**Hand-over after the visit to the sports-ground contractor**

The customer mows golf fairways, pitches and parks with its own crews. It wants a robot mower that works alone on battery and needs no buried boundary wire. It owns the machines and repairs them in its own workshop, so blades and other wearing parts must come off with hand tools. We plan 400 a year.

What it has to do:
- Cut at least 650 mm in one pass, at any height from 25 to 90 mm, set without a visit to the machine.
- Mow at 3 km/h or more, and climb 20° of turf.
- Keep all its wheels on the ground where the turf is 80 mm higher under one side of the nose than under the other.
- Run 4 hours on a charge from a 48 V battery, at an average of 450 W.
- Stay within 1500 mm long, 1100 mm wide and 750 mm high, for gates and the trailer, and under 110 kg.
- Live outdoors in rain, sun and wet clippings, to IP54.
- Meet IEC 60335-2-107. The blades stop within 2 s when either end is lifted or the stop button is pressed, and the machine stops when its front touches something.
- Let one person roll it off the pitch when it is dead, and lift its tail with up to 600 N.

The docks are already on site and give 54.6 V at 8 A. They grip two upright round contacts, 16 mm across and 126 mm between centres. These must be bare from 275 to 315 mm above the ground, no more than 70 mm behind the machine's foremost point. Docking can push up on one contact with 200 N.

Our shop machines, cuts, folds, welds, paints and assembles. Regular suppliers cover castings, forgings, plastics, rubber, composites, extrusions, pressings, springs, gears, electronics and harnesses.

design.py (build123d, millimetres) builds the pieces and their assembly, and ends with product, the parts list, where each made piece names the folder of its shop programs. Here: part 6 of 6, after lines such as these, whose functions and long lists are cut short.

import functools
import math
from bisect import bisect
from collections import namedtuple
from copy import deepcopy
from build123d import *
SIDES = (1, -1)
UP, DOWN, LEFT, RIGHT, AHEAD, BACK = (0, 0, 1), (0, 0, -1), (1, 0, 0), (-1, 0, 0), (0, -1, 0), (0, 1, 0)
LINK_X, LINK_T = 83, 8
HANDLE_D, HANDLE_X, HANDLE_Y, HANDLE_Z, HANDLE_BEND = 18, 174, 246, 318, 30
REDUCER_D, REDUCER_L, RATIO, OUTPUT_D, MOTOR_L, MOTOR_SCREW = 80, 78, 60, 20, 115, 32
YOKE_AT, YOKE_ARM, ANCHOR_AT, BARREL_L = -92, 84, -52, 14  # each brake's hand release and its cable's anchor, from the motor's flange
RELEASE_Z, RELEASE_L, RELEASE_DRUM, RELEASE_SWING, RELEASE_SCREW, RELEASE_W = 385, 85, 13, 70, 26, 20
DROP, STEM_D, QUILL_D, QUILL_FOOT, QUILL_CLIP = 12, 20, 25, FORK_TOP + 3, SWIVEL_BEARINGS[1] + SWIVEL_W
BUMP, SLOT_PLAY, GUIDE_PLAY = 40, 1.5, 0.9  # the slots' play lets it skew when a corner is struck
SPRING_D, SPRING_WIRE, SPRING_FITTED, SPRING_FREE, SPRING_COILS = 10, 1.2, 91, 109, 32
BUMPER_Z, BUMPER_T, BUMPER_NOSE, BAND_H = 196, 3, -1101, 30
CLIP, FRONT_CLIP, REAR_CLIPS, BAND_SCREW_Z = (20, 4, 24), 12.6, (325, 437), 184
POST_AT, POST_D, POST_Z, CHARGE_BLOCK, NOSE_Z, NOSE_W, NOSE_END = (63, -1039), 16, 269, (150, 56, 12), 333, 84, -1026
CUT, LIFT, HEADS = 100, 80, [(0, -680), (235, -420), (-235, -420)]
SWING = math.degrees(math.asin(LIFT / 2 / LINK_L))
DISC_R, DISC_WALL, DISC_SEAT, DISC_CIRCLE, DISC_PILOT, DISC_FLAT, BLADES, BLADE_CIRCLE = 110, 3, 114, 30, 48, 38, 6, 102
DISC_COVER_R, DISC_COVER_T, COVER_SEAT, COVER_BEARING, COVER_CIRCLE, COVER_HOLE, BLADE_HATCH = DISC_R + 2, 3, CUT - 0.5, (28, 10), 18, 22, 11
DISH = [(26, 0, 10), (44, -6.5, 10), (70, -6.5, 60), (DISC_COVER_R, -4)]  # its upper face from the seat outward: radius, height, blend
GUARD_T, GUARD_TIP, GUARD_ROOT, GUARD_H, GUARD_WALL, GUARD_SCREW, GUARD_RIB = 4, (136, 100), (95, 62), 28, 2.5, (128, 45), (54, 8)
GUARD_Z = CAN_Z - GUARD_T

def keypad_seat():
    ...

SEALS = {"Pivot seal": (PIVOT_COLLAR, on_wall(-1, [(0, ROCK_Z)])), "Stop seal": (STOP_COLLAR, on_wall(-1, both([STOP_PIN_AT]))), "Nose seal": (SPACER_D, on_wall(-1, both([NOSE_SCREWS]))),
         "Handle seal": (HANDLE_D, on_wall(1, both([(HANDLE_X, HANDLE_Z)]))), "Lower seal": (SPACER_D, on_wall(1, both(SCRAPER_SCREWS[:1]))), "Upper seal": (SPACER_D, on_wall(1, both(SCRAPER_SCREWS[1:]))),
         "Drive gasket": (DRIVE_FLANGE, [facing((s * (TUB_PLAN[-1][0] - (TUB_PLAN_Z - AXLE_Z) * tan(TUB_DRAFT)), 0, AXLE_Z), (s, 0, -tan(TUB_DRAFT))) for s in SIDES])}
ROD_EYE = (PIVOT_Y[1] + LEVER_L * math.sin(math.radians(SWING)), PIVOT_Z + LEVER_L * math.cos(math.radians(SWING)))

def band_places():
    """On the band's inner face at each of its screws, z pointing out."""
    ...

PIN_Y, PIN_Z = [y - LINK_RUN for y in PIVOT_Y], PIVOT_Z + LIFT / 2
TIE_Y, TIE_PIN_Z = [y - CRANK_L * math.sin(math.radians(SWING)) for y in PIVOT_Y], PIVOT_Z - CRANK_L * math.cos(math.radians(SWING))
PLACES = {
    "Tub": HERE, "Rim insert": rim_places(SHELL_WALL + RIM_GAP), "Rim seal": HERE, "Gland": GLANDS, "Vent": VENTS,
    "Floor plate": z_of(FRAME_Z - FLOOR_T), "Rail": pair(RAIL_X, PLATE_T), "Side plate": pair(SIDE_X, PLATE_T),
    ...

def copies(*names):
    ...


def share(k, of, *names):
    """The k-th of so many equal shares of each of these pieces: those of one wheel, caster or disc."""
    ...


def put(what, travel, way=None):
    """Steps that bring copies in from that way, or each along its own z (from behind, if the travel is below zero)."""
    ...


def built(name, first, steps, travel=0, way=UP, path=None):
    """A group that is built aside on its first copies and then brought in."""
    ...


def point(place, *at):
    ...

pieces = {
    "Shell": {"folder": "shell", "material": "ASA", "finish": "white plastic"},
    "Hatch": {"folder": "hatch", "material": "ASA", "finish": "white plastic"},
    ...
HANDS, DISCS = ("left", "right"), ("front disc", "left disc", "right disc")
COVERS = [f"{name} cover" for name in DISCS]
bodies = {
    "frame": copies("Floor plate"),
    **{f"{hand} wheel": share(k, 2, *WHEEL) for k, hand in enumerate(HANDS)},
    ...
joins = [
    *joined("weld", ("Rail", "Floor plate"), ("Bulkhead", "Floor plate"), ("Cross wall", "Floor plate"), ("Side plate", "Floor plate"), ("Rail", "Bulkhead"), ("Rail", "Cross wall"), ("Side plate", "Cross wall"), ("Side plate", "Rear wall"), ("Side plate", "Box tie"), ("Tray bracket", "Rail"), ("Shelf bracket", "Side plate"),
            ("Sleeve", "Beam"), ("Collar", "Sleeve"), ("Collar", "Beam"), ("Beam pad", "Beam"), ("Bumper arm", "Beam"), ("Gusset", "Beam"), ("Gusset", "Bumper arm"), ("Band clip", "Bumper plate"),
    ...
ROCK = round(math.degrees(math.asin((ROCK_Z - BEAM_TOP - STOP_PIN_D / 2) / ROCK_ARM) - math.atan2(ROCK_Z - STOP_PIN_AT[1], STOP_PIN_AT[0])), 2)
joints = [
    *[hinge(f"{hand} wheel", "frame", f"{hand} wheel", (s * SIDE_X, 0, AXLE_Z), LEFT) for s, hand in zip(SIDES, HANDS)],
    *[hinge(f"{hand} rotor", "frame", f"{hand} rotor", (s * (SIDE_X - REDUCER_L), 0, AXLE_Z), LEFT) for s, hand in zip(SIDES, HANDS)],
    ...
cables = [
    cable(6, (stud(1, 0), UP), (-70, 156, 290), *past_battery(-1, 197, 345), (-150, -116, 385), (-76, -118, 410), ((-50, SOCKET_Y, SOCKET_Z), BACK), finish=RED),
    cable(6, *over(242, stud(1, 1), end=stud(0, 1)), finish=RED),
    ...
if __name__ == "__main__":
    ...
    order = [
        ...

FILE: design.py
        *built("shell", copies("Shell"), [
            *put("Hatch insert", 6), *put("Antenna gasket", 5), *put("Pod gasket", 5),
            *[step for k in range(2) for step in built(f"antenna {k + 1}", share(k, 2, "Stalk"), [*put(share(k, 2, "Antenna"), 20), *put(share(k, 2, "Antenna screw"), 15), *put(share(k, 2, "Antenna cap"), 20)], 10)], *put("Stalk screw", 21),
            *built("pod", copies("Pedestal"), [
                *put("Lidar gasket", 90, AHEAD), {"put": copies("Lidar", "Lidar dome"), "from": AHEAD, "travel": 90}, *put("Lidar screw", 20), *put("Housing gasket", 5),
                *built("camera housing", copies("Camera housing"), [*put(copies("Camera", "Lamp"), 8, BACK), *put("Radio antenna", 5)], 40), *put("Housing screw", 110), *put("Cap gasket", 8), *put("Pod cap", 25), *put("Pod cap screw", 72)], 10),
            *put("Pedestal screw", 18), {"put": copies("Keypad", "Display"), "from": tuple(Plane(keypad_seat()).z_dir), "travel": 15},
            {"put": copies("Stop switch", "Stop button"), "from": UP, "travel": 50}, *put("Stop nut", 45), *put("Rain electrode", 12), *put("Electrode nut", 8), *put("Hatch gasket", 5)], 380),
        *put("Shell screw", 12), *put("Hatch", 20), *put("Hatch screw", 12),
    ]
    order = [{"put": copies("Tub")}, *put("Rim insert", 7), *put("Gland", 10), *put("Vent", 10), *put("Rim seal", 10), *put(copies(*SEALS), -10),
             *put(copies("Main switch", "Main fuse"), 60), *put("Panel nut", 52), *order]

    def spin(degrees):
        """The discs turn, and the grass holds their covers still."""
        return {**dict.fromkeys(DISCS, degrees), **dict.fromkeys(COVERS, -degrees)}

    RUN = 700
    product = {
        "name": "Three-disc robot mower", "yearly": 400, "pieces": pieces, "bodies": bodies, "joins": joins, "joints": joints,
        "stops": [{"joint": "beam rock", "at": s * ROCK, "between": ["Beam-1", pin]} for s, pin in zip((-1, 1), copies("Stop pin"))] + [{"joint": "bumper", "at": at, "between": ["Guide bush-1", "Bumper arm-1"]} for at in (0, BUMP)]
        + [{"joint": f"{hand} drop", "at": at, "between": share(k, 2, name, "Quill")} for k, hand in enumerate(HANDS) for at, name in ((0, "Stem"), (DROP, "Stem circlip"))],
        "loops": [{"between": ["ram", "cross shaft"], "at": (0, *ROD_EYE), "axis": LEFT}, *[{"between": [f"{hand} link", "deck"], "at": (s * LINK_X, PIN_Y[0], PIN_Z), "axis": LEFT} for s, hand in zip(SIDES, HANDS)],
                  *[{"between": [f"{hand} tie", "cross shaft"], "at": (s * LINK_X, TIE_Y[1], TIE_PIN_Z), "axis": LEFT} for s, hand in zip(SIDES, HANDS)]],
        "couples": [{"follows": f"{hand} rotor", "drive": f"{hand} wheel", "ratio": RATIO, "between": share(k, 2, "Reducer input", "Reducer output"), "unit": True} for k, hand in enumerate(HANDS)]
        + [{"follows": f"{hand} brake", "drive": "release", "ratio": round(RELEASE_DRUM / YOKE_ARM, 4), "cable": True} for hand in HANDS],
        "springs": [{"copy": copy, "from": ["beam", point(at, 0, 0, 0)], "to": ["bumper", point(at, 0, 0, SPRING_FITTED)]} for copy, at in zip(copies("Bumper spring"), PLACES["Bumper spring"])],
        "bends": [list(pair) for pair in zip(copies("Buffer"), copies("Buffer stop"))],
        "slings": [[copy, "frame", "deck"] for copy in copies("Boot")],
        "rolls": {"along": AHEAD, "wheels": [[f"{hand} {kind}", *share(k, 2, tyre)] for kind, tyre in (("wheel", "Tyre"), ("caster", "Caster tyre")) for k, hand in enumerate(HANDS)]},
        # A wheel: 0.95 N m x 60 x 0.85. On 20 degrees of turf it needs 40 N m, and 45 to speed up by 0.5 m/s2.
        "drives": [*[{"joint": f"{hand} wheel", "by": share(k, 2, "Wheel motor", "Wheel rotor"), "rated": 48, "peak": 80, "speed": 300, "brake": True} for k, hand in enumerate(HANDS)],
                   {"joint": "lift", "by": ["Actuator case-1", "Actuator rod-1"], "rated": 750, "peak": 900, "speed": 8, "brake": True},
                   *[{"joint": name, "by": share(k, 3, "Blade motor", "Blade rotor"), "rated": 0.6, "peak": 1.5, "speed": 18000} for k, name in enumerate(DISCS)]],
        "cables": cables, "order": order,
        "show": [{"move": {"lift": 44, **spin(360)}, "seconds": 1.2},
                 {"move": {"roll": RUN, **spin(1620)}, "seconds": 2.4, "steady": True},
                 {"move": {"bumper": BUMP, **spin(1800)}, "seconds": 0.4},
                 {"move": {"bumper": 0, "lift": 0}, "seconds": 0.8},
                 {"move": {"roll": RUN / 2, "left swivel": 180, "right swivel": -180}, "seconds": 1.2}],
        "spec": {"size": [1362, 972, 652], "grams": 85000, "volts": 48, "watts": 450, "run_hours": 4, "ip": 54,
                 "work": [{"drive": "lift", "by": "motor", "out": "cross shaft", "travel": round(2 * SWING), "newtons": 25000, "rated": 750}],
                 "loads": [{"on": "Handle-1", "newtons": 600, "way": UP, "at": (0, HANDLE_Y, HANDLE_Z)}, {"on": "Bumper band-1", "newtons": 480, "way": BACK, "at": (0, BUMPER_NOSE, BAND_SCREW_Z)},
                           {"on": "Bumper band-1", "newtons": 480, "way": BACK, "at": point(band_places()[0], 0, 0, BUMPER_T)}, {"on": "Guard plate-2", "newtons": 480, "way": BACK, "at": (HEADS[1][0], HEADS[1][1] - DISC_R, GUARD_Z + GUARD_T / 2)},
                           {"on": "Disc cover-1", "newtons": 160, "way": UP, "at": (HEADS[0][0], HEADS[0][1] - DISC_R, COVER_SEAT + DISH[-1][1] - DISC_COVER_T)},
                           {"on": "Charge post-1", "newtons": 200, "way": UP, "at": (*POST_AT, POST_Z)}, {"joint": "left wheel", "newton_metres": 80}]},
    }
